**Kick-off: powered prosthetic hand, right, adult**

Prosthetists order our components from the catalogue and fit them to forearm sockets that they build. They want a myoelectric hand in which every digit moves under power on its own, for wearers who carry bags, hold cutlery, turn keys and type. It is a premium product: function and reliability come before cost. We plan 1,500 a year.

**Fit**
- The socket gives a 47 mm bore, 15 mm deep, with four radial M3 screws at 90°, 4.5 mm from the bore's inner end. The hand must stop on its rim.
- Battery and electrodes stay in the socket. Supply is 7.2 V nominal (6.5 to 8.4 V), 6 A at most.
- From socket rim to middle fingertip: 215 mm at most. Palm without thumb: 95 mm wide at most.
- Mass: 490 g at most, without battery and electrodes.

**Motion, unloaded at 7.2 V**
- Fingers close through 90° at 90°/s. The opposed thumb closes through 50° at 50°/s.
- The thumb must serve both key grip and pinch, and stay where it is set with 1.1 kg on its pad.
- The hand turns ±175° on the forearm. It must not slip with 50 N on any fingertip.

**Loads**
- Powered lift: 0.45 kg at each fingertip, 1.1 kg at the thumb pad.
- Held without current: 5 kg on one straight finger, 30 kg on four hooked fingers, 50 N on the thumb pad.
- A knock on the back of a finger must not break it. The fingers must open with the hand in any attitude.

**Use**
- Dry everyday use, indoors and out. Dust stays out of the thumb's root, and no wires show. Immersion isn't asked for.
- The wearer can cut power to all digits at any time, whatever the software does.
- Grips are set up by radio.

## Design

**What loads the fingers**

The static loads are over ten times what the motors have to lift, so I start with them. Each fingertip is coupled to its knuckle, so a pad 6 mm short of the tip moves further than a plain lever would. On the middle finger, with 40 mm to the middle joint and 48 mm beyond it, the pad moves 132 mm per radian of knuckle. 50 N there ask 50 × 0.132 = 6.6 N m. A quarter of the 30 kg, hung in the crook of that finger, asks only 75 × 0.040 = 3.0 N m. Lifting 0.45 kg takes 4.4 × 0.132 = 0.58 N m. So I need a small motor behind something that locks itself.

A worm gear at the knuckle would lock too. But inside a finger 15 mm wide its wheel has a radius of about 6 mm, and 6.6 N m put 1,100 N on a few tiny teeth. A lead screw spreads its thrust over a dozen turns. It can't lie in the finger: a 30 mm motor nearly fills the 35 mm first segment. So the four drives lie in the palm. From knuckle to motor end each takes 72 mm, which fits above the wrist.

**The finger drive**

A 10 mm coreless motor with a 16:1 gearhead turns an M3 x 0.5 screw. The nut moves a slider, and a 13.5 mm link pulls the first segment. 90° take 15.2 mm of stroke. At 31,000 rpm idle the nut runs at 31,000 / 16 / 60 × 0.5 = 16.1 mm/s, so closing takes 0.94 s.

At 1 A the screw gets 2.2 × 16 × 0.8 = 28 N mm. With 29 % left after thread and bearing, that is 28 × 2π / 0.5 × 0.29 = 102 N. The slider passes on 87 %, at an arm of 7.6 mm when the finger is straight: 0.67 N m.

Holding 50 N pulls the screw with 6,600 / 7.6, about 866 N. That is more than the 720 N static rating of a thrust bearing that fits. So the bearing stands on two disc springs. After 0.25 mm, at 250 to 360 N, the screw's coned tip lands in the frame and takes the rest. Where the tip is 1.7 mm thick, (866 - 250) / 2.27 mm² is 271 MPa. The motor never reaches that point, so it always closes the finger on balls.

The slider is the hardest-worked piece. Its link pin lies 7 mm off the screw's axis and the leaning link pulls it toward the back with 197 N, so the tail presses its guide with (866 × 7 + 197 × 10.2) / 23.5, about 340 N. At the tail's root that gives 340 × 20 / 8.2 mm³ = 830 MPa, where I expect the hardened 420 stainless to yield near 1,200. The tail can't grow backward, as only 0.7 mm of wall parts its guide from the motor's seat.

**Opening, and yielding to a knock**

A nut that only pulls would leave opening to a return spring, and the coil that fits round a 3 mm joint pin barely lifts the finger. A nut fixed to the slider opens well but passes every knock to the screw. I put a hairpin clip of 0.8 mm wire on the nut, which pushes under a barb on the slider. I estimate that it lets go at 22 N. That gives 22 × 0.87 × 7.6 = 145 N mm at the knuckle, many times the finger's weight. A knock pulls the barb out and folds the finger, the return spring brings it back, and the next grip snaps the barb in. The price is a weak opening push, 145 / 131 = 1.1 N at the index pad.

**A thumb and a wrist within 6 A**

Five motors, each held to 1.15 A by its bridge, take 5.75 A. A sixth would make 6.9 A, over the limit. So the thumb's swing and the wrist are set by hand and held by friction.

The thumb's motor lies in the thumb itself, between two steel side plates, with a 30:1 gearhead and 8 mm of stroke. Its nut pulls on the base by a long link and pushes the tip by a short one, so both joints bend together. It gives 192 N × 0.83 × 8.5 mm = 1.35 N m wide open. The pad moves 111 mm per radian, so that is 12 N. In that pose 50 N on the pad push the screw with 50 × 111 / 8.5 = 650 N, which the bearing carries alone.

Disc springs press the swing's bronze flanges with 840 N. At a friction of 0.15 on two faces of 3.75 mm mean radius they hold 0.95 N m, where 1.1 kg on the open thumb asks 0.88 and the thumb's own weight about 0.03. Ball detents mark the side and the opposed positions.

In the wrist a wave spring presses the hub's flange with 450 N between acetal washers of 20 and 17 mm mean radius: 450 × 0.15 × 37 = 2.5 N m. 50 N on the straight little finger's pad, 37 mm off the axis, ask 1.9. The same force on a half-bent index finger, 68 mm off and square to that arm, asks 3.4 and can turn the wrist; a stiffer spring would make it hard to set by hand. Slip rings would need a track for 6 A. With stops at ±175°, a harness coiled four times in the hub does the job.

**Materials and processes**

At 1,500 hands the small steel shapes come to 6,000 a year each. Knuckle frames, sliders, drive links and fingertip cores are metal injection moulded in 420 stainless, reamed and hardened. That asks for draft, and for fits finished after moulding. First-segment frames are laser-cut and folded; flat links and thumb plates are cut and reamed. Nuts are brass against the steel screws.

One-per-hand structure is machined aluminium: the chassis, milled with all four drive seats in one set-up; the thumb's housing, base and bracket; and the turned wrist. Only the thumb's tip is investment cast. The bracket stands on two dowels 18 mm apart, which take the 4.8 N m twist of a 50 N key grip with 270 N each.

Covers are moulded PC-ABS, fingertip backs PA6-GF30, and the pads silicone. One silicone glove with a bellows closes the thumb's root. Seventeen moulded pegs button it to the shells.

**Wiring, assembly and service**

Radio and fuse sit on a round board in the socket cylinder, behind an ABS lid that lets the signal out of the aluminium. The motor board lies under the back shell. Each motor has its own six-core lead. The thumb's crosses near the swing axis, so swinging takes little length from it. The button on the back works the power switch through its own chip, not through the processor.

Each finger is built and adjusted by itself, then held on the chassis by two screws. The wrist is closed in a press and screwed on. The thumb goes in through the palm shell's window. Then come the back shell, the glove and, from below, the controller. To exchange a finger, glove, shells, thumb and motor board come off.

**Check against the brief**

- Socket fit: met at nominal size, Ø47 x 15 mm with a 3 mm shoulder on the rim and four M3 holes at 90°, 4.5 mm from the inner end. The tolerances that let it into a 47 mm bore have still to be set.
- Length: met, 192 mm of 215. Palm: met, about 84 mm of 95 over the glove's ribs.
- Mass: missed. I estimate 546 g, 11 % over; steel drives and static strength cost it. Before release these 56 g, and what the wrist's catch adds, must come off, or the buyer must accept them; the model that follows still has the 56 g. The four knuckle frames weigh 70 g and the chassis 51 g; how much they can lose under the loads above has still to be worked out.
- Speed: to be tested. Idle figures give 96°/s and 54°/s, and friction may eat that margin. If it does, the gearheads need a lower ratio, and the lift a new sum.
- Lift: to be tested. By calculation 0.67 N m for 0.6 with the return spring, and 12 N at the thumb for 10.8 and its own weight, but the thread's friction is assumed.
- 5 kg on a straight finger: to be tested, because of the slider's tail; the notch at its root isn't in the 830 MPa and has still to be worked out.
- 30 kg hooked: to be tested. I estimate 80 MPa in the chassis ribs and 130 in a corner.
- 50 N on the thumb: to be tested. The bearing holds by calculation, but with only 10 % in hand, 650 N of 720, and the thumb has no overload release. If the races get marked, it needs disc springs like the fingers' and a landing at the screw's motor end, toward which the load pushes it.
- Thumb setting: to be tested, as 0.95 N m at low friction leave only 4 % in hand; if it slips, the disc springs must press harder. Its detents serve key grip and pinch.
- Wrist: ±175° met. Holding missed: 2.5 N m are enough for 50 N on a straight finger's pad (1.9), but not sideways on a half-bent finger (3.4). Before release the wrist needs a catch that holds it until the wearer frees it to turn the hand; the model that follows has none. At the edge of the hub's flange the catch has to bear 3.4 / 0.0215, about 158 N. Its steps, its place in the half rings and how the wearer frees it with the other hand have still to be worked out.
- Knocks and opening: to be tested. Friction and wire tolerance can move the clip's 22 N between 11 and 50; should that prove too wide, the barb's flank must change.
- Supply: not shown. 5 × 1.15 + 0.1 is 5.85 A of 6, which leaves 2.5 % for the tolerance of the bridges' limit; that has to be worked out, and the limit lowered to suit. Running at 6.5 and 8.4 V: to be tested.
- Power cut: met, as a long press opens the power switch without the processor. Hidden wires: met, all run inside shells, glove and wrist.
- Dust: the bellows covers the thumb's root, but nothing is sealed; to be tested.
- Radio range from inside the cylinder: to be tested.
- Life and outdoor use: not shown; wear of nuts, clips and harness has still to be worked out and tested.
- Cost: not costed.

design.py (build123d, millimetres) builds the pieces and their assembly, and ends with product, the parts list, where each made piece names the folder of its shop programs. Its other words: bodies: what moves as one, the first standing still; joins: how the copies of a body hold; joints: a tree, each at 0 in the pose drawn; stops: copies that meet at the end of a range; loops: pins that close a linkage; couples: gears, screws, belts and cables; followers: pushed along until they touch; springs: their two ends; cables: drawn only; order: each copy with the way it comes from, and how far; show: about six seconds of the product at work; stands: false if it is held, hung or bolted down; mounted: what a wall, door or bench holds; slings: cloth or cord fast to two bodies; bends: pressed aside as the other moves; part_of: the larger machine; carries: the load of its use; yearly: how many are made in a year; spec: the ratings, loads, sizes and flows of such a product; drives: what moves each axis; tools: tool points with their payload. Part 1 of 4:

FILE: design.py
"""Five-motor myoelectric hand, right: palm toward -y, thumb toward +x, standing on its socket cylinder."""

import math
from bisect import bisect
from functools import cache
from itertools import accumulate

from build123d import *


# ---------------------------------------------------------------- fits
PLAY = 0.1  # at each side of a fork
KNUCKLE_PLAY = 0.25  # the same at a knuckle, far from the bends of the folded frame
PIN_D, JOINT_D = 2, 3  # link pins and joint pins
RUN = 0.05  # what a running or bonded hole is wider than a bought pin
HARD_RUN = 0.1  # the same for a running hole that is hardened after reaming, or whose spring pin is gripped close on both sides
PRESS, DOWEL_PRESS = 0.03, 0.02  # what the hole is narrower than a pressed bush, and than a pressed dowel
DOWEL_SLIP = 0.02  # what the hole is wider than a dowel that carries load
LEAD_IN = 0.3  # chamfer at the mouth of a seat, and on what goes into a fork
DRAFT = 0.5
TAPER = math.tan(math.radians(DRAFT + 0.1))
SHUT_OFF = math.tan(math.radians(3))  # the lean of an edge along which cavity and core close on each other
GATE_FLAT = 0.5  # a gate on a rim is sunk this far
M2_CLEAR, M3_CLEAR, SINK_D = 2.2, 3.2, 3.8
SMALL_CLEAR, SMALL_SINK_D = 1.8, 3  # for M1.6

# ---------------------------------------------------------------- wrist
SOCKET_D, SOCKET_H = 47, 15
SOCKET_HOLE_Z = 4.5
RING_D, RING_Z, WRIST_TOP = 53, 17, 28
RING_SLOPE_Z, RING_TOP_D = 23, 47.5
NECK_D, RIB_D, RIB_Z, SOCKET_TOP = 39.4, 43.2, 18.4, 19.8  # the half rings grip the rib
LIP_Z, HUB_D, HUB_TOP = 26.6, 37, 33
FLANGE_D, FLANGE_Z = 43, (22.7, 26.1)
SPIGOT_D, SPIGOT_Z, HUB_BORE, HUB_ROOF = 31, 15, 28.6, 28  # the bore goes on through the cylinder, and passes the hub's screws
SHOULDER_Z = 14  # after 0.5 of overtravel a push along the arm, or the press that closes the wrist, lands here
WASHER_T, WAVE_D, WAVE_H, WAVE_SEAT_D = 0.5, (31.6, 36.6), 2.6, 37.2
WAVE_Z = FLANGE_Z[0] - 2 * WASHER_T - WAVE_H
BAY_D, BAY_Z, LID_D, LID_T = 40.6, 13, 44, 2  # room for the controller
CONTROLLER_D, CONTROLLER_HOLE_R, BOARD_T = 40, 17.5, 1
TRAY_T, TRAY_D, TRAY_TOP, TRAY_ROOF = 1, 28.2, 15.6, 1.2  # the insulator over the controller
TRAY_WINDOW = (-10.4, 4, 1.2, 8.6)  # x and y, from and to: passes the harness's plug
LEAD_D, LEAD_PITCH, LOOP_R = 1.2, 1.3, 9.7  # the harness's three leads, side by side in their coil
TIE_Y, TIE_W, TIE_T = -1.1, 1.8, 0.8
SPLIT_ANGLE, STOP_ANGLE = -43, 17  # from +x
CLAMP_R, CLAMP_Z, CLAMP_SEAT, RING_GAP = 24.1, 20, 3.5, 0.1
STOP_W, STOP_Z, STOP_FLOOR, STOP_FACE = 13, (17.2, 23.2), 24.8, 27.6
STOP_PIN_R, STOP_PIN_Z, STOP_PIN_OUT = 20, 21, 1.7
HARNESS_D = 13  # passes the harness's 12 mm plug
HUB_PIN, HUB_PIN_IN = (1.5, 5), 2.6  # diameter and length, and the depth of its hole

# ---------------------------------------------------------------- fingers: y toward the back, z along the finger, from the knuckle pin
FINGERS = {  # knuckle, splay, first segment, fingertip, flexion as posed
    "index": ((29, 4, 117), 3, 35, 48, 6),
    "middle": ((9, 7, 119), 0.5, 40, 48, 5),
    "ring": ((-12, 6, 116), -3, 35, 48, 10),
    "little": ((-31, 2, 112), -6.5, 31, 32, 6),
}
KNUCKLE_RANGE, FOLDED = 90, 89  # folded, the ring finger's pad lies on the palm
BASE_PIN, TIP_PIN, DRIVE_PIN = (4, 6.5), (-5.8, 4), (-5.5, 9.4)  # on knuckle frame, fingertip and first segment
SPRING_PIN_RUN = 2.2  # a spring pin opens up between the cheeks that grip it
DRIVE_LINK, SLIDER_Y, SCREW_Y = 13.5, -8.5, -1.5
LUG_W, LUG_R, LINK_T, EYE_R = 2.8, 2.4, 0.8, 2.1
LINK_BUSH = (PIN_D, 3, LUG_W + 2 * PLAY)  # bore, outside, length: the rivet clamps both links on it, and the lug runs free
FORK_IN, FORK_T, FORK_BACK, FORK_BEND_R = 7.2, 1, 3.2, 1.5
FORK_OUT = FORK_IN + 2 * FORK_T
BRIDGE = (-10.5, -4.5)  # from the middle joint
FRAME_W, CHANNEL_W, FRAME_BACK, FRAME_FLOOR, FRAME_FRONT = 9.4, 7.4, 4.5, 2, -7
CHANNEL_Z = (-31.3, -7.3)  # the straight finger's nut stands at its upper end
BOSS_W, MOTOR_Z, MOTOR_GRIP = 11.4, -42.1, 3.8  # the motor's face, and how deep its can sits in the boss
BOSS_Z = MOTOR_Z - MOTOR_GRIP
SET_SCREW_Z, SET_SCREW_L, SET_LUG_W, SET_LUG_R = -1.7, 2, 4.2, 7.1  # from the motor's face and axis
FRAME_SCREWS = (-9.5, -26)
FOOT_Z, FOOT_LAND, NUT_L, BAR_W = (-12.2, -9.6), 2, 6, 4.8  # from the slider's eye
CLIP_D, CLIP_TOE_IN, CLIP_PRELOAD = 0.8, 4, 2  # the hairpin clip on the nut: its wire, each leg's lean, and how much further it is bent than it sits
CLIP_SEAT_R, CLIP_GROOVE = 2.4, 0.9  # its groove round the nut's middle runs out through the cheeks
BARB_H, BARB_TOOTH, BARB_CREST, BARB_RISE = 1.4, 0.5, 0.2, 0.45  # behind the slider's bar, and as wide; the last is its crest's height over the clip's middle
BARB_FLANK, BARB_LEAD_IN = 55, 25  # from the slider's way
TAIL_W, TAIL_T, TAIL_END = BAR_W, 3.2, -37.7  # the slider's tail, flush with its bar
FOOT_BLEND = 1.5  # the radius from the slider's foot into its bar and its tail
GUIDE_Z, GUIDE_WALL = -37.5, 1.2  # the top of the loop on the motor's boss that the tail runs in
THREAD, LEAD, TIP_D = 3, 0.5, 2  # lead screw
BEARING, RACE_T = (3, 8, 3.5), 1.1  # thrust ball bearing BA 3: bore, outside, height
MOTOR_D, MOTOR_L = 10, 30  # encoder 3, motor 16.5, gearhead 10.5
RETAINER_D, RETAINER_PITCH, RETAINER_Z, RETAINER_HEX = 9, 0.5, (0.3, 2.3), 4.05  # M9 x 0.5 for a 4 mm key; from the motor's face, with 0.3 to adjust either way
RETAINER_NOSE = (7.8, 1.8)  # on the thumb's, it carries the bearing past the thread into its seat
END_FLOAT = 0.1  # the retainer is run in until it touches, and backed off a fifth of a turn
OVERLOAD_DISCS, OVERLOAD_GAP = (3.2, 8, 1.4), 0.25  # behind a finger's bearing; they give this far, and the screw's tip lands in the frame
SEAT_SHIM = (4, 8, 0.3)  # chosen in steps of 0.1 to give that gap
SCREW_SHIM = (3.05, 6, 0.3)  # takes the thumb screw's thrust the other way
FOOT_HOLE, WEB_HOLE, TIP_HOLE, COLLAR_D, COLLAR_T, HEAD_T, TANG = 3.4, 3.1, 3.4, 5.4, 1, 1.8, 1
WIRE_D, COIL_R, COILS, COIL_PITCH, SPRING_LEGS = 0.55, 3, 8, 0.56, (6, 3.4)
SPRING_LEAN, SPRING_TURN, WIND_UP = 15, 62, 100  # as posed: the first leg's lean, the turn between the legs, and the preload
ARBOR = (JOINT_D + RUN, 4.8, 5.3)  # centres the coil on the joint pin
ROOT_Z, ROOT_SLOPE, ROOT_FLAT, ROOT_R, COLLAR_Z = 5.5, 0.62, 4, 2, 6.4  # the fingertip's slanted root
STEM_Y, STEM_Z, STEM_D = -1.4, (5, 16), (4.4, 3.4)
TIP_ROWS = {  # z, half width, palm side, back, widest line
    48: [(3, 6.6, -7.6, 4, -1.6), (12, 6.3, -7.1, 4.6, -1.3), (21, 6, -5.4, 5.6, 0), (28, 6, -4.6, 6, 0.7), (36, 5.7, -4.9, 4.6, 0.2), (48, 5.2, -5.4, 3.3, -0.4)],
    32: [(3, 6.6, -7.6, 4, -1.6), (11, 6.3, -7.1, 4.5, -1.4), (18, 5.7, -5.8, 5, -0.6), (22, 5.3, -5.3, 4.4, -0.5), (32, 4.8, -5.2, 3.3, -0.7)],
}
TIP_RIDGE = {48: (2.3, 2.1, 1.7, 1.7, 2.7, 2.5), 32: (2.3, 2, 1.8, 2.4, 2.5)}  # fullness of the back at each row: a ridge that opens into a flat nail
PLUG_ROWS = [(2, -5, 5, -6, 2.8, 2.3, -1.6), (12, -4.6, 4.6, -5.3, 3, 2.3, -1.3), (24, -3.8, 3.8, -4.4, 3.2, 2.3, 0)]
SLEEVE_WINDOWS = {31: (15, 16.1), 35: (14.5, 15.5), 40: (15, 16)}  # top of the window at the back and at the palm
LITTLE_SCOOP = [(-12, 16.2), (-7.5, 18.7), (-5, 20.9), (-3, 23.6), (-1.4, 26.6), (0.4, 29)]  # the little sleeve's round scoop, seen from the side
CHEEK_HOLLOW = (-17.5, 21, 14)  # centre and radius of the first-segment frame's palm edge
SADDLE_Y = -4.1  # the little sleeve's narrow bridge is filled in to here, and lies on that edge
SLEEVE_FLAT_X, SLEEVE_FLAT_Y, SLEEVE_FLAT_Z = 6.2, -3.9, 12.5  # the flat on each side that bares the drive pin's end
PAD_BEVEL, PAD_RIM_R = ((-5.3, 6.9), (-7.9, 15)), 0.6  # the crease over the pad's root, seen from the side, and its rounded rim

# ---------------------------------------------------------------- palm: z, x from and to, y from and to, fullness (back, palm), widest line
PALM_ROWS = [
    (27, -23.5, 23.5, -23.5, 23.5, 2, 0), (31, -23.4, 24.4, -23.4, 23.4, 2, 0), (35, -26, 29.5, -23, 23.4, (2.4, 2.1), 1),
    (40, -31.4, 34, -22, 23.5, (3, 2.4), 2.8), (46, -35.5, 37.3, -21, 23.5, (3.3, 2.7), 3.5), (54, -37.8, 39.2, -20, 23.3, (3.4, 3), 3.5),
    (70, -40.4, 40.5, -17.5, 23, (3.4, 3.4), 3.5), (87, -41.8, 40.7, -15, 22.2, (3.4, 3.8), 3.5), (102, -41.9, 40.4, -13.8, 21.4, (3.4, 4), 3.5),
    (113, -41.7, 40, -13.5, 20.2, (3.2, 4), 3.5), (125, -40.5, 38.6, -13.5, 16, (3, 4), 3.5),
]
GLOVE_T, SHELL_T, SKIRT_T, SEAM_Y = 1.2, 1.8, 1.4, 4
SHELL_FOOT = WRIST_TOP + 0.2
BACK_EDGE = [(44, 100), (40, 92), (37.8, 78), (36.6, 61), (34.6, 49), (29.8, 42.6), (21, 40.3), (0, 39.8), (-19, 40.2), (-27.8, 42.3), (-32.8, 48), (-36.4, 64), (-38.6, 78), (-41.2, 86), (-45, 91)]
BACK_TOP = [(-46, 109), (-41, 113.6), (-33, 116.4), (-24, 116), (-12, 120.6), (-2.5, 119.8), (8.5, 122.9), (21, 118.8), (30, 120.2), (38, 118), (44, 113)]
BACK_TOP_Y = 15  # where the scallops have these heights
GLOVE_TOP = [(-46, 86.3), (-28, 89.8), (-10, 92.6), (15, 95), (30, 95.5), (46, 95.6)]
PALM_RIM = [(-46, 97), (-38, 93.4), (-28, 91.8), (-13, 95.4), (7, 98.4), (20, 97.5), (30, 96.5), (38, 99), (46, 104)]
LEDGE_RISE, TAB_T, RIM_BEVEL, TAB_NOTCH = 4, 1.6, 0.9, 6.6
TOP_SEAM = 0.7  # the step along the back's scalloped edge
FLUTES, FLUTE_R, FLUTE_DEPTHS = (20.5, -2, -23), 16, ((101, -0.2), (107, 0.1), (112, 0.35), (117, 0.5), (123, 0.55))  # x of the hollows between the knuckles; z and depth
TAB_TOP = [(-46, 105.5), (-31, 106.5), (-25, 108.5), (-16, 112), (-7, 112.6), (4, 113), (14, 114.4), (24, 113), (33, 111.6), (46, 111)]
RIB_PITCH, RIB_R, RIB_DROP = 4, 1.15, 4
RIB_ENDS = (33, 33, 6, -2, -7.5, -11, -14, -16, -18, -20)
PEG_D, PEG_HEAD = 3, (4.2, 1.3)  # the glove's pegs button into holes in the shells
PALM_PEGS = [((-30, -3, 83), 180), ((30, -4, 91), 0), *(((x, 0, z), 270) for x, z in ((-33, 84.5), (-18, 87.5), (-3, 89.5), (12, 91), (27, 91.5), (-24, 68), (-6, 73), (-14, 52)))]  # from where, and which way
BACK_PEGS = [*(((0, y, z), 0) for y, z in ((12, 49), (12, 61), (11.5, 73), (8.5, 85))), *(((0, y, z), 180) for y, z in ((12, 49), (12, 63), (10, 77)))]
BUTTON_AT, BUTTON = (-1.3, 94.7), (6.4, 9.2)
BUTTON_SEAT, BUTTON_ROOF, BUTTON_FACE = 19.1, 21.8, 23
SWITCH_BODY, SWITCH_H, SWITCH_TRAVEL = 1.1, 1.5, 0.25
BUTTON_GAP = 0.5  # over the switch: more than shell, button, chassis, board and switch stray together
RIDGE_Z, RIDGE_L, RIDGE_R, RIDGE_BLEND = (-8.5, -9.5, -7.5, -7.5), 6.5, 3.5, 2.5  # from each knuckle
CHASSIS_BACK, BOARD_Y, BOARD_POST_D, FOOT_TOP = 13.5, 14.5, 3.8, 43.5
HUB_SCREWS = [(x, 7) for x in (-9, -3, 3, 9)]
HUB_DOWELS, DOWEL = [(-6, 11), (6, 11)], (2.5, 6)
PALM_SCREWS = [(-36.6, 102), (-1.3, 107.5), (35.4, 108)]
PALM_SINKS = (0, 0.4, 0)  # how far each head lies under the face
THUMB_WINDOW = (7, -3, 35.5, 68)  # in the palm shell: from x, back to y, and between these heights
PALM_TAP = 3.4
BACK_SCREW = (-1.3, 115)
BACK_RESTS = [(18.6, 105), (-20.6, 102.5)]  # bosses that lie on the chassis
BOARD_SCREWS = [(-18.4, 77), (-0.5, 68), (-19.9, 94), (18.3, 94)]
BOARD_X, BOARD_Z, BOARD_STEP = (-27.5, 27.5), (56, 99), (22.5, 74)
BRACKET_SCREWS, BRACKET_TAP = [(13, 40.5), (19.5, 40.5)], 7.3  # clear of the hub's screws
BRACKET_DOWELS = [(6, 41), (24, 41)]  # 50 N on the thumb twist its bracket with 4.8 N m: 270 N on each
NECK_SCREW_Z = 30.7

# ---------------------------------------------------------------- thumb: y outward, z along the thumb, from the flexion pin
SWING_AT, SWING_ANGLE, SWING_RANGE, SWING_ARM = (15, -20, 42.5), 14, 90, 16
THUMB_LEAN, THUMB_RANGE, THUMB_TIP_BEND = 34, 50, 10
THUMB_JOINT, THUMB_LINK_PIN = (-4.9, 69), (9.3, 0.9)
THUMB_ANCHOR, THUMB_NUT_Z, THUMB_NUT_ARM, THUMB_NUT_L = (-8.6, 4), 50, 7.2, 5
THUMB_MOTOR_Z = 34.1  # its face
HOUSING_W, HOUSING_Z, WINDOW_W, WINDOW_Z = 11.2, (THUMB_MOTOR_Z - MOTOR_GRIP, 64.8), 7.2, (44.4, 58.5)
PLATE_T, THUMB_LINK_T = 1.2, 2
LINK_SLOT, TIP_SLOT_AT, TIP_SLOT_D = THUMB_LINK_T / 2 + PLAY, (15.9, -5.7), 25
SLEEVE_SCREW, PLATE_SCREWS = (1.6, 45.6), [(-3.3, 62.4), (-2, 52)]
THUMB_SLEEVE_ROWS = [(35, -8.5, 8.5, -10.7, 10.7, 3.6, 0), (46, -8.6, 8.6, -10.8, 10.8, 3.6, 0), (56, -8.8, 8.8, -11.2, 11.2, 3.6, 0), (66, -9, 9, -11.4, 12, 3.6, 0)]
THUMB_SLEEVE_TOP, SLEEVE_SEAM = 62.4, (0.4, 0.25)  # width and depth of the seam along its back
SLEEVE_RIM_R, CUFF_RIM_R = 0.6, 0.8
CUFF_FLANGE, CUFF_Z = 0.9, (36.4, 42)  # the flange round the sleeve's foot, and the seat behind it that the cuff grips
CUFF_STRETCH = 0.3  # the cuff is moulded this much narrower all round
THUMB_TIP_ROWS = [(-4, -8.2, 8.2, -5.2, 14.2, 3.2, 5), (5, -8.3, 8.3, -5.9, 12.4, 3, 4.6), (13, -8, 8, -6, 10, 2.6, 4.2), (33, -7.6, 7.6, -5.4, 8.6, 2.3, 4)]
HEEL_W, HEEL_SLANT, HEEL_FLOOR, HEEL_END = 6.6, 11, 11.9, 5  # the recess in the thumb tip's back, along its slant
THUMB_PAD_EDGE = [(-9, 4.9), (-3, 4.7), (2.2, 5.4), (5.4, 8.4), (5.6, 13), (4.9, 21), (4.7, 35)]
SHAFT_D, SHAFT_HEAD, BARREL_R, BARREL_Z = 4, 6, 4.5, (-0.7, 11.3)
BUSH, BUSH_FLANGE = (5.5, 3), (6, 0.8)  # outside and length; the inner edge of the flange's friction face, and its thickness
SHIM_T, DISC_STACK, DISC_ROOM = 0.8, (4.2, 8, 3.3), 3.9  # bore, outside, height as fitted; the free stack is 3.6 high
LUG_T, UPPER_LUG_T, LUG_BEVEL = 3.5, 2.2, 1.2  # the bellows slides over the bevel
BRACKET_W, SPINE = 10, (4.7, 10)  # from the swing axis
BRACKET_FOOT_W, BRACKET_FOOT_T, BRACKET_HEEL, HEEL_BEVEL = 23, 4, 35, 3.2  # the heel is the foot's lower edge on the chassis
PLUNGER_Z, SENSOR_Z, DETENTS = 4.4, 9.2, (0, 62)
BELLOWS = [  # roundness, how far the lip is filled inside, and a ring through eight points: from the palm's side over the top, down the front and back underneath
    (1, 0, [(26, -3, 51), (24, -3, 64), (15, -3, 70), (4, -3, 64), (-2, -3, 51), (2, -3, 38), (12, -3, 34), (21, -3, 39)]),  # root, inside the palm
    (0.3, 0, [(32, -5.3, 51), (30.5, -8.3, 67), (16.5, -15.5, 73.8), (2, -17, 65.3), (-4, -19.3, 48.7), (1.2, -21.5, 33.3), (13.3, -16, 29), (24, -6.5, 35.5)]),  # foot, under the palm's skin
    (0.4, 0.4, [(33, -6.5, 51), (30.5, -10, 65.5), (17, -17.7, 72), (3.8, -21.7, 64), (-1.5, -24.7, 48.5), (3, -25.5, 34.5), (15.5, -19, 29.3), (26, -8, 36)]),  # lip
    (0.7, 0, [(33.5, -7.2, 51), (30, -10.8, 63), (19, -18.3, 68), (8, -21, 62.5), (4.5, -23, 49.5), (8, -24.3, 36.5), (19, -19.5, 31.5), (27, -10, 37.5)]),  # valley
    (0.65, 0.55, [(34, -7.9, 51), (31, -11.6, 64), (20.5, -21, 69.7), (8.5, -26, 64), (4.8, -29.3, 49.5), (11, -29, 35.3), (23, -22.5, 28.8), (29.5, -11.5, 36)]),  # lip
    (0.65, 0, [(34.4, -8.6, 51), (30.5, -12.2, 61.5), (21.5, -21.5, 65.7), (14, -26.7, 61.5), (14.5, -29.5, 50), (19, -28.5, 39), (26.5, -22.5, 34.3), (30.5, -13, 39.5)]),  # valley
    (0.7, 0.55, [(34.8, -9.3, 51), (31, -12.8, 62), (21.5, -24, 67), (13.7, -31.5, 61.5), (15.8, -36, 49.5), (23.3, -35.3, 38.3), (30.7, -25.5, 31.8), (33, -13.8, 39)]),  # lip
    (0.6, 0, [(35.3, -10, 51), (31.2, -13.3, 60.5), (24.5, -23.5, 64.3), (21.5, -29.5, 59.5), (23.5, -33.3, 50), (28.5, -33.7, 39.8), (33.7, -25, 35), (35.3, -14.7, 40)]),  # valley
    (0.5, 0.4, [(36.5, -10.7, 51), (32, -13.7, 61.5), (26, -24.5, 66.3), (23.7, -33.5, 61.5), (26.3, -38, 50), (32.3, -36.7, 38.2), (38.3, -26.5, 32), (39.7, -15.3, 38.3)]),  # the cuff's lip
]
BELLOWS_T, FLANK_STEPS = 1.3, 6  # its wall, and the sections from each ring to the next
PLEAT_AT, PLEAT_TURN, PLEAT_LEAN = (34, -11, 52), 15, 14  # a fold turned inward where the boot meets the palm's side; opposing the thumb draws it out
PLEAT_DEPTH, PLEAT_SPAN, PLEAT_GAP = 10, (-11, 12), 1.2
CUFF = [  # outward and up from the flexion pin, tilt, half width, half height, fullness, wall
    ((8.1, 12.5), 38, 13.6, 16.8, 2.3, 1.6), ((13.4, 20.6), 48, 12.2, 14.2, 2.6, 1.5), ((17.4, 26.5), 54, 10.9, 13.1, 3.1, 1.6),
    ((19.7, 29.3), 56, 10.5, 12.7, 3.6, 2.6), ((22.8, 33.7), 56, 10.7, 12.9, 3.6, 0),
]


# ---------------------------------------------------------------- sculpted bodies

UPRIGHT = Plane((0, 0, 0), x_dir=(0, 0, 1), z_dir=(0, 1, 0))  # rows run up z, across x, and from palm to back


def outline_at(x, y0, y1, z0, z1, n, mid, slope, side):
    """The outline across X at x: y0 to y1 wide at height mid, z0 to z1 high. n: 2 an ellipse, 3 full, 6 nearly square; (above, below) if they differ. Both halves lean in from mid by slope, the draft."""
    y, half, edges = (y0 + y1) / 2, (y1 - y0) / 2, []
    for high, power in zip((z1 - mid, z0 - mid), n if isinstance(n, tuple) else (n, n)):
        if abs(high) < 1e-6:
            edges.append(Edge.make_line((x, y1, mid), (x, y0, mid)))
            continue
        lean = min(slope * abs(high), 0.6 * half)
        turns = [k * math.pi / 400 for k in range(401)]
        rise = [abs(math.sin(t)) ** (2 / power) if 0 < k < 400 else 0 for k, t in enumerate(turns)]
        fine = [Vector(x, y + (half - lean * r) * math.copysign(abs(math.cos(t)) ** (2 / power), math.cos(t)), mid + high * r) for t, r in zip(turns, rise)]
        run = [0, *accumulate((b - a).length for a, b in zip(fine, fine[1:]))]
        spots = [(bisect(run, s := run[-1] * k / 12) - 1, s) for k in range(1, 12)]
        points = [fine[0], *(fine[i] + (fine[i + 1] - fine[i]) * ((s - run[i]) / (run[i + 1] - run[i])) for i, s in spots), fine[-1]]
        ways = [Vector(0, -lean, way * high).normalized() * (run[-1] / 12) for way in (1, -1)]
        edges.append(Edge.make_spline(points, ways, parameters=list(range(13)), scale=False))
    return Wire([edges[side < 0], Edge.make_line((x, y0, mid), (x, y1, mid))] if side else edges)


def rounded(s, depth, how):
    """Rows that close the end s over depth: a "dome", a barrel about "y" or "z" (which narrows at its tip, for draft), or "flat" with an edge of that radius."""
    x, y0, y1, z0, z1, n, mid = s
    y, out = (y0 + y1) / 2, []
    for f in (0.12, 0.2, 0.3, 0.4, 0.5, 0.6, 0.7, 0.8, 0.87, 0.93, 0.97, 0.99, 1):
        fy, fz = {"dome": (f, f), "y": (1, f), "z": (f, 1 - (1 - f) ** 4 * 1.3), "flat": (1, 1)}[how]
        edge = abs(depth) * (1 - f) * (how == "flat")
        out.append((x + depth * (1 - math.sqrt(1 - f * f)), y + (y0 - y) * fy + edge, y + (y1 - y) * fy - edge, mid + (z0 - mid) * fz + edge, mid + (z1 - mid) * fz - edge, n, mid))
    return out


def even(rows):
    """Rows at even steps, on curves that pass through the given ones and never overshoot them: a loft through uneven sections bulges."""
    flat = [(*r[:5], *(r[5] if isinstance(r[5], tuple) else (r[5], r[5])), r[6]) for r in rows]
    steps = [math.hypot(b[0] - a[0], max(abs(v - u) for u, v in zip(a[1:5], b[1:5]))) for a, b in zip(flat, flat[1:])]
    rates = [[(v - u) / h for u, v in zip(a, b)] for a, b, h in zip(flat, flat[1:], steps)]
    slopes = [rates[0], *([2 * p * q / (p + q) if p * q > 0 else 0 for p, q in zip(a, b)] for a, b in zip(rates, rates[1:])), rates[-1]]
    out, count = [], min(max(round(sum(steps) / 15), 20), 40)
    for i in range(count):
        s, k = i * sum(steps) / (count - 1), 0
        while k < len(steps) - 1 and s > steps[k]:
            s, k = s - steps[k], k + 1
        t, h = s / steps[k], steps[k]
        r = [(1 + 2 * t) * (1 - t) ** 2 * a + t * (1 - t) ** 2 * h * p + t * t * (3 - 2 * t) * b + t * t * (t - 1) * h * q for a, b, p, q in zip(flat[k], flat[k + 1], slopes[k], slopes[k + 1])]
        out.append((*r[:5], (r[5], r[6]), r[7]))
    return out


def laid(rows, wall, start, end, past):
    rows = [(*r[:5], r[5] if len(r) > 5 else 2.5, r[6] if len(r) > 6 else (r[3] + r[4]) / 2) for r in rows]
    if wall:
        slope = lambda k, i: (rows[min(k + 1, len(rows) - 1)][i] - rows[max(k - 1, 0)][i]) / (rows[min(k + 1, len(rows) - 1)][0] - rows[max(k - 1, 0)][0])
        rows = [(r[0], *(r[i] + wall * math.hypot(1, slope(k, i)) * (1 if i % 2 else -1) for i in range(1, 5)), *r[5:]) for k, r in enumerate(rows)]
    for way, how in ((1, start), (-1, end)):
        first, rest = (rows[0], rows[1:]) if way > 0 else (rows[-1], rows[-2::-1])
        first = (first[0] + way * (wall if how else -past * bool(wall)), *first[1:])
        rows = ((rounded(first, way * max(how[0] - wall, 1), how[1]) if how else [first]) + rest)[::way]
    return even(rows)


def body(rows, wall=0.0, start=None, end=None, side=0, past=1.0, draft=1.5, at=UPRIGHT):
    """A smooth solid along X through rows (x, y0, y1, z0, z1, n, mid); n and mid may be left off; mid = z0 (a flat bottom) is for solid bodies with square or dome ends only.
    start, end: (depth, "dome", "y", "z" or "flat") closes that end inside the first or last x, round or with an edge radius, and the next row lies further in than depth; None cuts it square and leaves it open.
    With wall: the room inside, which runs past an open end. side: 1 or -1 gives only what lies above or below mid; a room then reaches 1 past it, so that a half shell is the one less the other. at: where X, Y and Z lie."""
    rows = [(*r[:6], r[6] - side * bool(wall)) for r in laid(rows, wall, start, end, past)]
    near = [(rows[max(k - 1, 0)], rows[min(k + 1, len(rows) - 1)]) for k in range(len(rows))]
    steep = [min(math.hypot(1, max(abs(b[1] - a[1]), abs(b[2] - a[2])) / (b[0] - a[0])), 4) for a, b in near]
    return Solid.make_loft([at * outline_at(*r, math.tan(math.radians(draft)) * s, side) for r, s in zip(rows, steep)])


# ---------------------------------------------------------------- sketches and features that many pieces use

CUT, KEEP = Mode.SUBTRACT, Mode.INTERSECT
X, Y, Z = Vector(1, 0, 0), Vector(0, 1, 0), Vector(0, 0, 1)


def belt(*spots):
    """The face inside a belt laid anticlockwise round circles (u, v, radius); no radius is a corner, a negative one a hollow."""
    spots = [(Vector(s[0], s[1]), s[2] if len(s) > 2 else 0) for s in spots]
    runs = []
    for (a, ra), (b, rb) in zip(spots, spots[1:] + spots[:1]):
        turn = math.atan2((b - a).Y, (b - a).X) + math.asin((ra - rb) / (b - a).length)
        right = Vector(math.sin(turn), -math.cos(turn))
        runs.append((a + right * ra, b + right * rb))
    edges = []
    for (p, q), (r, _) in zip(runs, runs[1:] + runs[:1]):
        edges.append(Edge.make_line(p, q))
        if (r - q).length > 1e-6:
            edges.append(Edge.make_tangent_arc(q, q - p, r))
    return Face(Wire(edges))


def closed(curve, *corners):
    """The face between a smooth curve through points and straight lines back to its start."""
    line = [Vector(*p) for p in (curve[-1], *corners, curve[0])]
    return Face(Wire([Edge.make_spline([Vector(*p) for p in curve]), *(Edge.make_line(a, b) for a, b in zip(line, line[1:]))]))


def oblong(u0, u1, v0, v1, r=0):
    return belt((u0 + r, v0 + r, r), (u1 - r, v0 + r, r), (u1 - r, v1 - r, r), (u0 + r, v1 - r, r))


def eased(face, radius):
    """The same face with the radius that a cutter leaves in each inside corner."""
    def hollow(v):
        return sum(face.is_inside(Vector(v) + radial(a) * 0.05) for a in range(5, 360, 20)) > 10
    return face.fillet_2d(radius, [v for v in face.vertices() if hollow(v)])


def along_x(face, x0, x1):
    """A side profile (y, z), extruded."""
    return Solid.extrude(Plane.YZ.offset(x0) * face, X * (x1 - x0))


def along_y(face, y0, y1):
    """A front profile (x, z), extruded."""
    return Solid.extrude(Plane.XZ.offset(-y0) * face, Y * (y1 - y0))


def along_z(face, z0, z1):
    """A plan (x, y), extruded."""
    return Solid.extrude(Plane.XY.offset(z0) * face, Z * (z1 - z0))


def drafted_y(*steps):
    """A straight loft through front profiles (face, y)."""
    return Solid.make_loft([(Plane.XZ.offset(-y) * face).outer_wire() for face, y in steps], ruled=True)


def drafted_z(*steps):
    """A straight loft through plans (face, z)."""
    return Solid.make_loft([(Plane.XY.offset(z) * face).outer_wire() for face, z in steps], ruled=True)


def drafted_x(face, width):
    """A side profile, extruded to both sides of x = 0 with draft."""
    half = Solid.extrude_taper(Plane.YZ * face, X * width / 2, DRAFT)
    return half.fuse(half.mirror(Plane.YZ))


def oval(a, b, u=0, v=0):
    return Pos(u, v) * Face(Wire([Edge.make_ellipse(a, b)]))


def rod(at, way, d, length):
    return Solid.make_cylinder(d / 2, length, Plane(at, z_dir=way))


def cone(at, way, d0, d1, length):
    return Solid.make_cone(d0 / 2, d1 / 2, length, Plane(at, z_dir=way))


def turned(*points):
    """A profile (diameter, z), revolved about z."""
    return Solid.revolve(Face(Wire.make_polygon([(d / 2, 0, z) for d, z in points])), 360, Axis.Z)


def hole(at, way, d, depth, sink=0, point=False):
    """Drills the piece in hand: from a point, with a 90 degree countersink and the drill's point if asked for."""
    mouth = [(sink, -1), (sink, 0), (d, (sink - d) / 2)] if sink else [(d, 0)]
    add(Plane(at, z_dir=way) * turned((0, mouth[0][1]), *mouth, (d, depth), (0, depth + 0.3 * d * point)), mode=CUT)


COARSE = {1.6: 0.35, 2: 0.4, 2.5: 0.45, 3: 0.5, 4: 0.7}


def tapped(at, way, d, depth):
    """A blind thread, its core drilled two pitches deeper."""
    hole(at, way, d, depth)
    hole(at, way, d - COARSE[d], depth + 2 * COARSE[d], point=True)


def dowel_hole(at, way, fit):
    """A pressed dowel goes in by half its length; its slip hole is deeper."""
    hole(at, way, DOWEL[0] + fit, DOWEL[1] / 2 + (fit > 0), DOWEL[0] + 2 * LEAD_IN, point=True)


def cross_holes(d, *spots):
    for y, z in spots:
        hole((-20, y, z), X, d, 40)


def pointed(width, z0, z1):
    """A slab about x = 0 from z0 to z1, where it ends in a lead-in."""
    half, knee = width / 2, z1 + math.copysign(3 * LEAD_IN, z0 - z1)
    side = [(half + LEAD_IN, z0), (half + LEAD_IN, 2 * knee - z1), (half - 2 * LEAD_IN, 2 * z1 - knee)]
    return along_y(belt(*side, *((-x, z) for x, z in side[::-1])), -20, 20)


def swung(point, angle):
    """A point (y, z) turned toward the palm."""
    c, s = math.cos(math.radians(angle)), math.sin(math.radians(angle))
    return (point[0] * c - point[1] * s, point[0] * s + point[1] * c)


def radial(angle):
    return Vector(math.cos(math.radians(angle)), math.sin(math.radians(angle)), 0)


def spot(place, *point):
    return (place * Pos(*point)).position


KNUCKLE = {name: Pos(*f[0]) * Rot(0, f[1], 0) for name, f in FINGERS.items()}
THUMB_BASE = Pos(*SWING_AT) * Rot(0, 0, -90 - SWING_ANGLE)
THUMB = THUMB_BASE * Pos(0, SWING_ARM, 0) * Rot(-THUMB_LEAN, 0, 0)
THUMB_TIP = THUMB * Pos(0, *THUMB_JOINT) * Rot(THUMB_TIP_BEND, 0, 0)


# ---------------------------------------------------------------- finger covers


LITTLE = FINGERS["little"][2]


def sleeve_rows(length):
    waist = length / 2 + 2.5
    return [(-2.5, -7.7, 7.7, -9.8, 7.2, (2.6, 3.4), 2.5), (4, -7.5, 7.5, -9.8, 6.9, (2.6, 3.5), 2), (11, -6.8, 6.8, -9.4, 6.1, (2.7, 3.8), 0.6),
            (waist, -6.15, 6.15, -7.5, 5.4, (2.9, 2.9), -0.4), (length - 8, -6.7, 6.7, -7.6, 5.5, 2.7, -0.5), (length - 3.4, -6.7, 6.7, -7.7, 5.6, 2.7, -0.5)]


def sleeve_tunnel(length):
    """The way of the first-segment frame and its links through the sleeve."""
    def plan(half, front, corner, back):
        return belt((-half, corner), (-2.9, front), (2.9, front), (half, corner), (half, back - 0.7), (half - 1.6, back), (1.6 - half, back), (-half, back - 0.7))
    half = FORK_OUT / 2
    return drafted_z((plan(half + 0.45, -8.5, -8.1, 4.8), -3), (plan(half + 0.27, -8.1, -7.8, 4.1), 10.5), (plan(half + 0.19, -6.1, -4, 3.8), 17.5), (plan(half - 0.01, -5.7, -3.3, 3.35), length + 1))


def sleeve_saddle():
    """What fills the little sleeve's tunnel, from the window's top up, in front of the frame's cheeks."""
    (y, z, r), foot = CHEEK_HOLLOW, SLEEVE_WINDOWS[LITTLE][1] + 0.2
    return rod((-6, y, z), X, 2 * (r - RUN), 12) & along_x(oblong(-9, SADDLE_Y, foot, z), -6, 6)


def sleeve_notch():
    """It opens the little sleeve over its bridge, and leaves a ledge before each cheek."""
    def front(more):
        side = [(3.1 + more, 19.3 - more), (3.5 + more, 20.6 - more), (4.7 + more, 20.9 - more), (4.7 + more, LITTLE)]
        return belt(*side, *((-x, z) for x, z in side[::-1]))
    return drafted_y((front(0), SADDLE_Y), (front(0.15), -12))


def sleeve_foot():
    return along_x(belt((-14, -6), (12, -6), (12, -1.2), (4.2, -1.5), (3.4, 2), (2, 3.6), (-3, 5), (-14, 5.8)), -12, 12)


def make_sleeve(length, drilled=True):
    back, palm = SLEEVE_WINDOWS[length]
    flat = drafted_y(*((belt((x, 0), (9, 0), (9, SLEEVE_FLAT_Z + 14), (x, SLEEVE_FLAT_Z)), y) for x, y in ((SLEEVE_FLAT_X, SLEEVE_FLAT_Y), (SLEEVE_FLAT_X - 0.15, -12))))
    scoop = [(-12, length - 17.5), (-6, length - 13.6), (-3.4, length - 9), (-1.6, length - 4.6), (0.4, length - 2), (-12, length - 2)]
    with BuildPart() as sleeve:
        add(body(sleeve_rows(length), end=(1.2, "flat")))
        add(along_x(closed(LITTLE_SCOOP, scoop[-1]) if length == LITTLE else belt(*scoop), -12, 12), mode=CUT)
        add(sleeve_foot(), mode=CUT)
        add([sleeve_tunnel(length).cut(sleeve_saddle()), sleeve_notch()] if length == LITTLE else sleeve_tunnel(length), mode=CUT)
        add([flat, flat.mirror(Plane.YZ)], mode=CUT)
        add(drafted_y((oblong(-3.6, 3.6, -6, palm, 1.5), -4), (oblong(-3.75, 3.75, -6, palm + 0.15, 1.5), -12)), mode=CUT)
        add(drafted_y((oblong(-3.1, 3.1, -6, back, 0.8), 2), (oblong(-3.25, 3.25, -6, back + 0.15, 0.8), 10)), mode=CUT)
        add(drafted_y((oblong(-3.9, 3.9, -6, 9.2, 1.5), 2), (oblong(-4.05, 4.05, -6, 9.35, 1.5), 10)), mode=CUT)
        if drilled:
            cross_holes(PIN_D, DRIVE_PIN)
    return sleeve.part


def make_finger_sleeve():
    return make_sleeve(FINGERS["index"][2])


def make_middle_sleeve():
    return make_sleeve(FINGERS["middle"][2])


def make_little_sleeve():
    return make_sleeve(LITTLE)


def root_z(y):
    return max(ROOT_Z - ROOT_SLOPE * y, ROOT_FLAT)


ROOT_KNEE = ((ROOT_Z - ROOT_FLAT) / ROOT_SLOPE + ROOT_R * math.tan(math.atan(ROOT_SLOPE) / 2), ROOT_FLAT + ROOT_R, -ROOT_R)


def under_root():
    return along_x(belt((-12, -3), (12, -3), (12, ROOT_FLAT), ROOT_KNEE, (-12, root_z(-12))), -12, 12)


@cache
def fingertip(length):
    return body([(z, -w, w, palm, back, (n, 2.3), mid) for (z, w, palm, back, mid), n in zip(TIP_ROWS[length], TIP_RIDGE[length])], end=(6.5, "dome"), draft=2.5)


def tip_seam(length):
    """Where the pad meets the silver back, seen from the side."""
    rows = TIP_ROWS[length]
    return [(rows[0][4] + 0.35, COLLAR_Z), *((mid + 0.3, z) for z, *_, mid in rows[1:-1]), (rows[-1][4] + 0.35, length - 5), (rows[-1][4] + 0.2, length + 2)]


def tip_back(length):
    return along_x(closed(tip_seam(length), (12, length + 2), (12, COLLAR_Z + 0.6)), -12, 12)


def tip_trough(length):
    """It cores the fingertip out, and the pad keys into it."""
    z0, z1 = STEM_Z[1] + 1.6, length - 6.5
    return drafted_y((oblong(-1.2, 1.2, z0, z1, 1), 2.3), (oblong(-1.35, 1.35, z0 - 0.15, z1 + 0.15, 1), -8))


def make_tip_body(length):
    with BuildPart() as tip:
        add(fingertip(length))
        add(tip_back(length), mode=KEEP)
        add(body(PLUG_ROWS, end=(6, "dome"), draft=2.5))
        add(under_root(), mode=CUT)
        add([stem(PLAY), tip_trough(length)], mode=CUT)
    return tip.part


def stem(play=0):
    """The core's tapered stem; with play, its socket."""
    (z0, z1), (d0, d1) = STEM_Z, STEM_D
    return cone((0, STEM_Y, z0 - 1), Z, d0 + play + (d0 - d1) / (z1 - z0), d1 + play, z1 - z0 + 1 + 2 * play)


def pad_form(length):
    """The whole fingertip, as the pad's mould shapes it."""
    (y0, z0), (y1, z1) = PAD_BEVEL
    with BuildPart() as form:
        add(fingertip(length))
        add(under_root(), mode=CUT)
        fillet(form.edges().filter_by(GeomType.BSPLINE).filter_by(lambda edge: edge.bounding_box().max.Z < z1), PAD_RIM_R)
        add(along_x(belt((y0, z0), (y1, z1), (y1, z0)), -12, 12), mode=CUT)
    return form.part


def make_pad(length):
    with BuildPart() as pad:
        add(pad_form(length))
        add(tip_back(length).cut(tip_trough(length)), mode=CUT)
        add(body(PLUG_ROWS, end=(6, "dome"), draft=2.5).cut(tip_trough(length)), mode=CUT)
    return pad.part


def make_fingertip():
    return make_tip_body(FINGERS["index"][3])


def make_little_fingertip():
    return make_tip_body(FINGERS["little"][3])


def make_finger_pad():
    return make_pad(FINGERS["index"][3])


def make_little_pad():
    return make_pad(FINGERS["little"][3])


# ---------------------------------------------------------------- thumb covers


def thumb_sleeve_room():
    """The inside, less two pads by which the screws draw the sleeve onto the plates."""
    y, z = SLEEVE_SCREW
    pad = drafted_z((oblong(THUMB_W / 2, 9, y - 2, y + 2), 33), (oblong(THUMB_W / 2 + 0.14, 9, y - 1.85, y + 1.85), z + 2.4))
    room = body([(34, -7.3, 7.3, -9.55, 9.55, 3.6, 0), (48, -7.45, 7.45, -9.72, 9.72, 3.6, 0), (67, -7.7, 7.7, -10.2, 10.6, 3.6, 0)], draft=0)
    return room.cut(pad, pad.mirror(Plane.YZ))


def thumb_sleeve_top():
    return Plane((0, 0, THUMB_SLEEVE_TOP), x_dir=X, z_dir=(0, *swung((0, 1), THUMB_TIP_BEND)))

def thumb_band(*steps):
    """A straight loft through outlines of the sleeve's foot (how much wider all round, z)."""
    _, _, x, _, y, fullness, _ = THUMB_SLEEVE_ROWS[0]
    return Solid.make_loft([UPRIGHT * outline_at(z, -x - more, x + more, -y - more, y + more, fullness, 0, TAPER, 0) for more, z in steps], ruled=True)


CUFF_SEAT = [(CUFF_FLANGE, THUMB_SLEEVE_ROWS[0][0]), (CUFF_FLANGE, CUFF_Z[0] - 0.2), (-CUFF_STRETCH, CUFF_Z[0]), (-CUFF_STRETCH, CUFF_Z[1])]


def thumb_sleeve_seam():
    width, depth = SLEEVE_SEAM
    floor = [(row[4] - depth, row[0]) for row in THUMB_SLEEVE_ROWS]
    return along_x(closed(floor, (floor[-1][0], 70), (15, 70), (15, 30), (floor[0][0], 30)), -width / 2, width / 2)


SLEEVE_GATE_X = THUMB_SLEEVE_ROWS[0][2] + CUFF_FLANGE - GATE_FLAT


def make_thumb_sleeve(drilled=True):
    gate_flat = belt((SLEEVE_GATE_X, 0), (SLEEVE_GATE_X - 9 * TAPER, -9), (12, -9), (12, 9), (SLEEVE_GATE_X - 9 * TAPER, 9))
    with BuildPart() as sleeve:
        add(body(THUMB_SLEEVE_ROWS, draft=0))
        split(bisect_by=thumb_sleeve_top(), keep=Keep.BOTTOM)
        fillet(sleeve.faces().sort_by(Axis.Z)[-1].edges(), SLEEVE_RIM_R)
        add(thumb_sleeve_seam(), mode=CUT)
        add(thumb_band(*CUFF_SEAT[:-1]))
        add([thumb_sleeve_room(), along_z(gate_flat, 30, CUFF_Z[0])], mode=CUT)
        for side in (1, -1) if drilled else ():
            hole((side * THUMB_SLEEVE_ROWS[1][2], *SLEEVE_SCREW), X * -side, M2_CLEAR, 3, SINK_D)
    return sleeve.part


@cache
def thumb_end():
    return body(THUMB_TIP_ROWS, end=(13.5, "dome"))


def thumb_pad_room():
    return along_x(closed(THUMB_PAD_EDGE, (-9, THUMB_PAD_EDGE[-1][1])), -12, 12)


def thumb_keel():
    return along_x(belt((-2.5, 3), (6.5, 3), (6.5, 25), (3.5, 23, 1.5), (-0.5, 12, 2)), -2, 2)


def heel_recess():
    return oblong(-HEEL_W / 2, HEEL_W / 2, -8, HEEL_END, 1.1)


def make_thumb_tip(machined=True):
    y, z = THUMB_LINK_PIN
    with BuildPart() as tip:
        add(thumb_end())
        add(thumb_pad_room(), mode=CUT)
        add(thumb_keel())
        add(along_x(belt((0, 0, 3.2), (5, -2.6), (17, -1.8), (17, 36), (-9, 36), (-9, 4), (-5, 3)), -12, 12), mode=KEEP)
        for side in (1, -1):
            add(along_x(belt((-9, -6), (4.9, -6), (0, 0, 3.6), (-9, 2.2)), side * (HOUSING_W / 2 - PLAY), side * 12), mode=CUT)
            add(along_x(belt((5.6, -6), (18, -6), (18, z + 3), (y - 0.4, z, 3)), side * (FORK_OUT / 2), side * 12), mode=CUT)
        if machined:
            add(rod((-LINK_SLOT, *TIP_SLOT_AT), X, TIP_SLOT_D, 2 * LINK_SLOT), mode=CUT)
            add(Rot(HEEL_SLANT, 0, 0) * along_y(heel_recess(), HEEL_FLOOR, 20), mode=CUT)
            cross_holes(JOINT_D, (0, 0), THUMB_LINK_PIN)
    return tip.part


def make_thumb_pad():
    with BuildPart() as pad:
        add(thumb_end())
        add(thumb_pad_room(), mode=KEEP)
        add(thumb_keel(), mode=CUT)
    return pad.part


# ---------------------------------------------------------------- palm covers


@cache
def palm(inset=0.0):
    return body(PALM_ROWS, inset)


def on_palm(start, way):
    """Where a ray from inside leaves the palm's outer surface."""
    hits = [p for p, _ in palm().find_intersection_points(Axis(start, way))]
    return max(hits, key=lambda p: p.dot(Vector(way)))


def pegs(rays):
    """For each peg: its place on the glove's outside, the way inward, and the depth of the shell's inside there."""
    places = []
    for start, heading in rays:
        at, out = max(palm().find_intersection_points(Axis(start, radial(heading))), key=lambda hit: hit[0].dot(radial(heading)))
        places.append((at, -out, min((p - at).length for p, _ in palm(GLOVE_T + SKIRT_T).find_intersection_points(Axis(at, out)))))
    return places


def glove_pegs():
    head, high = PEG_HEAD
    return [Plane(at + way * (depth + RUN), z_dir=way) * turned((0, -depth + GLOVE_T / 2), (PEG_D, -depth + GLOVE_T / 2), (PEG_D, 0), (head, 0), (head, 0.4), (PEG_D - 0.6, high), (0, high))
            for at, way, depth in pegs(PALM_PEGS + BACK_PEGS)]


def behind_seam():
    return along_x(belt((0.5, 10), (60, 10), (60, 140), (SEAM_Y, 140), (SEAM_Y, 43), (0.5, 32)), -90, 90)


def white_field(inset=0.0):
    """The part of the back that the glove leaves bare."""
    def field(less):
        edge = [(x * (1 - less / 38), z + less * (100 - z) / 60) for x, z in BACK_EDGE]
        return closed(edge, (-50, 135), (50, 135))
    return drafted_y((field(inset - 0.2), 0), (field(inset + 0.3), 30))


def above_glove(lift=0.0):
    def field(rise):
        return closed([(x, z + rise) for x, z in GLOVE_TOP], (46, 135), (-46, 135))
    return drafted_y((field(lift + 0.3), -30), (field(lift - 0.7), 30))


def knuckle_ridges(radius=RIDGE_R):
    ridges = []
    for place, z in zip(KNUCKLE.values(), RIDGE_Z):
        a, b = (on_palm(spot(place, 0, 0, z + s * RIDGE_L / 2), Y) - Y * 2.7 for s in (-1, 1))
        length = (b - a).length
        half = belt((0, 0, radius), (0, length, radius)) & oblong(0, 5, -5, 15)
        ridges.append(Plane(a, x_dir=(b - a).cross(X) * -1, z_dir=b - a) * Solid.revolve(Plane.XZ * half.faces()[0], 360, Axis.Z))
    return ridges


def flute(x):
    rings = []
    for z, depth in FLUTE_DEPTHS:
        left, right = (on_palm((x + side, 0, z), Y) for side in (-0.5, 0.5))
        rings.append(Pos((left + right) / 2 + Z.cross(right - left).normalized() * (FLUTE_R - depth)) * Wire.make_circle(FLUTE_R))
    return Solid.make_loft(rings)


def button_oval(more, y):
    return oval(BUTTON[0] + more, BUTTON[1] + more, *BUTTON_AT), y


def neck_pad(side):
    """The pad by which a shell bears on the hub."""
    pad = drafted_y((oblong(-3, 3, SHELL_FOOT - 1, NECK_SCREW_Z + 2.4), side * 17), (oblong(-3.2, 3.2, SHELL_FOOT - 1, NECK_SCREW_Z + 2.6), side * 23))
    return pad.cut(rod((0, 0, 20), Z, HUB_D, 20))


def under_shells():
    return along_x(belt((-60, 10), (60, 10), (60, SHELL_FOOT + 0.6), (0.5, SHELL_FOOT), (-60, SHELL_FOOT + 0.6)), -70, 70)


def over_scallops(drop=0.0):
    return drafted_y(*((closed([(x, z - drop + (BACK_TOP_Y - y) * SHUT_OFF) for x, z in BACK_TOP], (44, 140), (-46, 140)), y) for y in (-15, 30)))


@cache
def back_form():
    """The back shell as a solid: all that the cavity shapes."""
    with BuildPart() as form:
        add(palm())
        add(white_field(), mode=KEEP)
        add([flute(x) for x in FLUTES], mode=CUT)
        add(over_scallops(TOP_SEAM), mode=CUT)
        add(palm(GLOVE_T))
        add(behind_seam(), mode=KEEP)
        add(over_scallops(), mode=CUT)
        add(under_shells(), mode=CUT)
        add(knuckle_ridges())
        fillet([edge for face in form.faces() for foot in face.inner_wires() for edge in foot.edges()], RIDGE_BLEND)
        add(drafted_y(button_oval(7, 20.2), button_oval(4.8, 21.1), button_oval(3.4, 21.9), button_oval(2.4, 22.7), button_oval(1.7, 23.1), button_oval(0.9, 23.2)))
    return form.part


@cache
def back_room():
    with BuildPart() as room:
        add(palm(SHELL_T))
        add(white_field(2), mode=KEEP)
        add(palm(GLOVE_T + SKIRT_T))
        add(knuckle_ridges(RIDGE_R - SHELL_T))
        notch = along_z(belt((-8.4, -25), (8.4, -25), (2.9, 2.8, 5), (-2.9, 2.8, 5)), -10, 20)
        add(over_scallops(TAB_T).cut(*(place * notch for place in KNUCKLE.values())), mode=CUT)
        add(drafted_y(button_oval(2, BUTTON_SEAT), button_oval(2.3, 24)), mode=CUT)
        add(neck_pad(1), mode=CUT)
        for x, z in (BACK_SCREW, *BACK_RESTS):
            add(cone((x, CHASSIS_BACK, z), Y, 4, 4.4, 10), mode=CUT)
            add(cone((x, CHASSIS_BACK - 1, z), Y, 1.65, 1.53, 6.05))
    return room.part


def button_window():
    return drafted_y(button_oval(0.23, BUTTON_SEAT), button_oval(0.3, 25))


def make_back_shell(drilled=True):
    with BuildPart() as shell:
        add(back_form())
        add(back_room(), mode=CUT)
        add(button_window(), mode=CUT)
        if drilled:
            hole((0, NECK_SCREW_Y, NECK_SCREW_Z), -Y, M2_CLEAR, 6, SINK_D)
            add([rod(at, way, PEG_D, depth + 1) for at, way, depth in pegs(BACK_PEGS)], mode=CUT)
    return shell.part


NECK_SCREW_Y = PALM_ROWS[1][4] - GLOVE_T - 0.2


def make_button():
    def ring(more, y):
        return oval(BUTTON[0] + more, BUTTON[1] + more), y - BUTTON_SEAT
    with BuildPart() as button:
        add(drafted_y(ring(1.2, BUTTON_SEAT - 1), ring(1.15, BUTTON_SEAT)))
        add(drafted_y(ring(0.03, BUTTON_SEAT), ring(-0.02, BUTTON_FACE - 0.3), ring(-0.5, BUTTON_FACE), ring(-3, BUTTON_FACE + 0.2)))
        add(drafted_y(ring(-1.2, BUTTON_SEAT - 1), ring(-1.3, BUTTON_ROOF)), mode=CUT)
        foot = BOARD_Y + BOARD_T + SWITCH_H + BUTTON_GAP
        add(cone((0, foot - BUTTON_SEAT, 0), Y, 1.8, 2, BUTTON_FACE - 1 - foot))
    return button.part


def over_ledge(drop=0.0):
    def field(rise):
        return closed([(x, z + rise - drop) for x, z in PALM_RIM], (46, 140), (-46, 140))
    return drafted_y((field(-0.7), -16), (field(LEDGE_RISE + 1), 8))


def rim_bevel():
    """A wedge along the edge between the palm's face and its ledge."""
    rim, wedges = Edge.make_spline([Vector(*p) for p in PALM_RIM]), []
    for k in range(2, 27):
        x, z, _ = rim @ (k / 28.4)
        left, right = (on_palm((x + side, 0, z), -Y) for side in (-0.1, 0.1))
        y, steep = left.Y + 0.2, min((right - left).length / 0.2, 2)
        edge = Vector(x, y, z - 0.7 + (y + 16) * (LEDGE_RISE + 1.7) / 24)
        wedges.append(Wire.make_polygon([edge + Vector(0, a * steep, b) * RIM_BEVEL for a, b in ((-1, -2), (2, 1), (-1, 1))]))
    return Solid.make_loft(wedges)


@cache
def palm_form():
    """The palm shell as a solid: all that the cavity shapes."""
    front = SEAM_Y - TAB_T
    bay = belt((-39.9, -20), (38.7, -20), (38.2, front), (24, front), (24, front - 0.9), (14, front), (-16, front), (-26, front - 1.1), (-26, front), (-39.4, front))
    with BuildPart() as form:
        add(palm(0.2))
        add(above_glove(), mode=KEEP)
        add(palm(GLOVE_T))
        add(behind_seam(), mode=CUT)
        add(under_shells(), mode=CUT)
        add(over_ledge() & along_z(bay, 80, 140), mode=CUT)
        add(over_ledge() & along_x(belt((-20, 85), (-7, 85), (-2.5, 112), (-1, 140), (-20, 140)), -50, 50), mode=CUT)
        add(along_y(belt(*TAB_TOP, (46, 140), (-46, 140)), -20, 10) & along_z(oblong(-39.4, 38.2, -20, 10), 80, 140), mode=CUT)
        add(drafted_y(*((belt((-50, 109 + rise), (50, 116 + rise), (50, 140), (-50, 140)), y) for rise, y in ((-2, -20), (0.6, 10)))), mode=CUT)
        add([rim_bevel(), cone(BACK_SCREW_AT, -Y, TAB_NOTCH, TAB_NOTCH + 0.1, 2 * TAB_T)], mode=CUT)
    return form.part


@cache
def palm_room():
    """With a relief for the end of the little finger's motor."""
    end = MOTOR_Z - MOTOR_L
    with BuildPart() as room:
        add(palm(SHELL_T))
        add(above_glove(1.5), mode=KEEP)
        add(palm(GLOVE_T + SKIRT_T))
        add(over_ledge(TAB_T), mode=CUT)
        add(neck_pad(-1), mode=CUT)
        add(KNUCKLE["little"] * drafted_y(*((oblong(-half, half, end + MOTOR_D / 2 - half, end + 5, 1.3), y) for half, y in ((MOTOR_D / 2 + 0.4, -3.5), (MOTOR_D / 2 + 0.5, 4)))))
    return room.part


def palm_windows():
    """Notches for the four drives, and the opening for the thumb, which runs out through the side."""
    half, (x, floor, low, high) = FRAME_W / 2 + 0.3, THUMB_WINDOW
    notches = [place * drafted_y((oblong(-half, half, -32, 10), SLIDER_FRONT - 0.6), (oblong(-half - 0.15, half + 0.15, -32, 10), 4)) for place in KNUCKLE.values()]
    return notches, drafted_y(*((oblong(x - more, 50, low - more, high + more, 5 + more), y) for y in (-30, floor) for more in [(floor - y) * SHUT_OFF]))


def make_palm_shell(drilled=True):
    notches, thumb = palm_windows()
    with BuildPart() as shell:
        add(palm_form())
        add(palm_room(), mode=CUT)
        add([*notches, thumb], mode=CUT)
        if drilled:
            for (x, z), under in zip(PALM_SCREWS, PALM_SINKS):
                hole((x, SEAM_Y - TAB_T, z), Y, SMALL_CLEAR, 3, SMALL_SINK_D + 2 * under)
            hole((0, -NECK_SCREW_Y, NECK_SCREW_Z), Y, M2_CLEAR, 6, SINK_D)
            add([rod(at, way, PEG_D, depth + 1) for at, way, depth in pegs(PALM_PEGS)], mode=CUT)
    return shell.part


def glove_ribs():
    """Ten ribs that follow the glove's top edge, from the little finger's side toward the thumb."""
    def height(x):
        return GLOVE_TOP[-1][1] - RIB_DROP - 0.0017 * (x - 32) ** 2
    ribs = []
    for k, end in enumerate(RIB_ENDS):
        points = []
        for angle in (166, 185, 205, 225, 245):
            p = Vector(-40, 0, 0)
            for _ in range(2):
                p = on_palm((-20, 2, height(p.X) - k * RIB_PITCH), radial(angle))
            points.append(p)
        start = points[-1].X
        count = max(round((end - start) / 8), 1)
        points += [on_palm((x, 0, height(x) - k * RIB_PITCH), -Y) for x in (start + (end - start) * (i + 1) / count for i in range(count))]
        path = Edge.make_spline(points)
        steps = round(path.length / 2.5)
        stations = [(0, 0.35), (0.3, 0.75), (1, 1), *((1 + (path.length - 2) * i / steps, 1) for i in range(1, steps + 1)), (path.length - 0.3, 0.75), (path.length, 0.35)]
        rings = []
        for run, size in stations:
            at, way = path @ (run / path.length), path % (run / path.length)
            rings.append(Wire.make_circle(RIB_R * size, Plane(at, x_dir=Z.cross(way), z_dir=way)))
        ribs.append(Solid.make_loft(rings))
    return ribs


def hoop(centre, tilt, a, b, n):
    """Twenty-four points round the cuff."""
    across = radial(90 - SWING_ANGLE)
    up = (radial(-SWING_ANGLE) * math.cos(math.radians(tilt)) + Z * math.sin(math.radians(tilt))).cross(across)
    return [centre + (across * a * u + up * b * v) / (abs(u) ** n + abs(v) ** n) ** (1 / n) for u, v, _ in map(radial, range(0, 360, 15))]


def stations(ring):
    """Twenty-four points on the closed curve through a ring's eight."""
    curve = Edge.make_spline([Vector(p) for p in ring], periodic=True, parameters=list(range(0, 25, 3))).geom_adaptor()
    return [Vector(curve.Value(k)) for k in range(24)]


def girdle(points):
    """The closed curve through the stations, in two parts that meet behind the thumb."""
    parts = []
    for first, steps in ((2, 19), (21, 5)):
        before, *run, after = (points[k % 24] for k in range(first - 1, first + steps + 2))
        parts.append(Edge.make_spline(run, [(run[1] - before) * steps / 2, (after - run[-2]) * steps / 2], parameters=[k / steps for k in range(steps + 1)], scale=False))
    return Wire(parts)
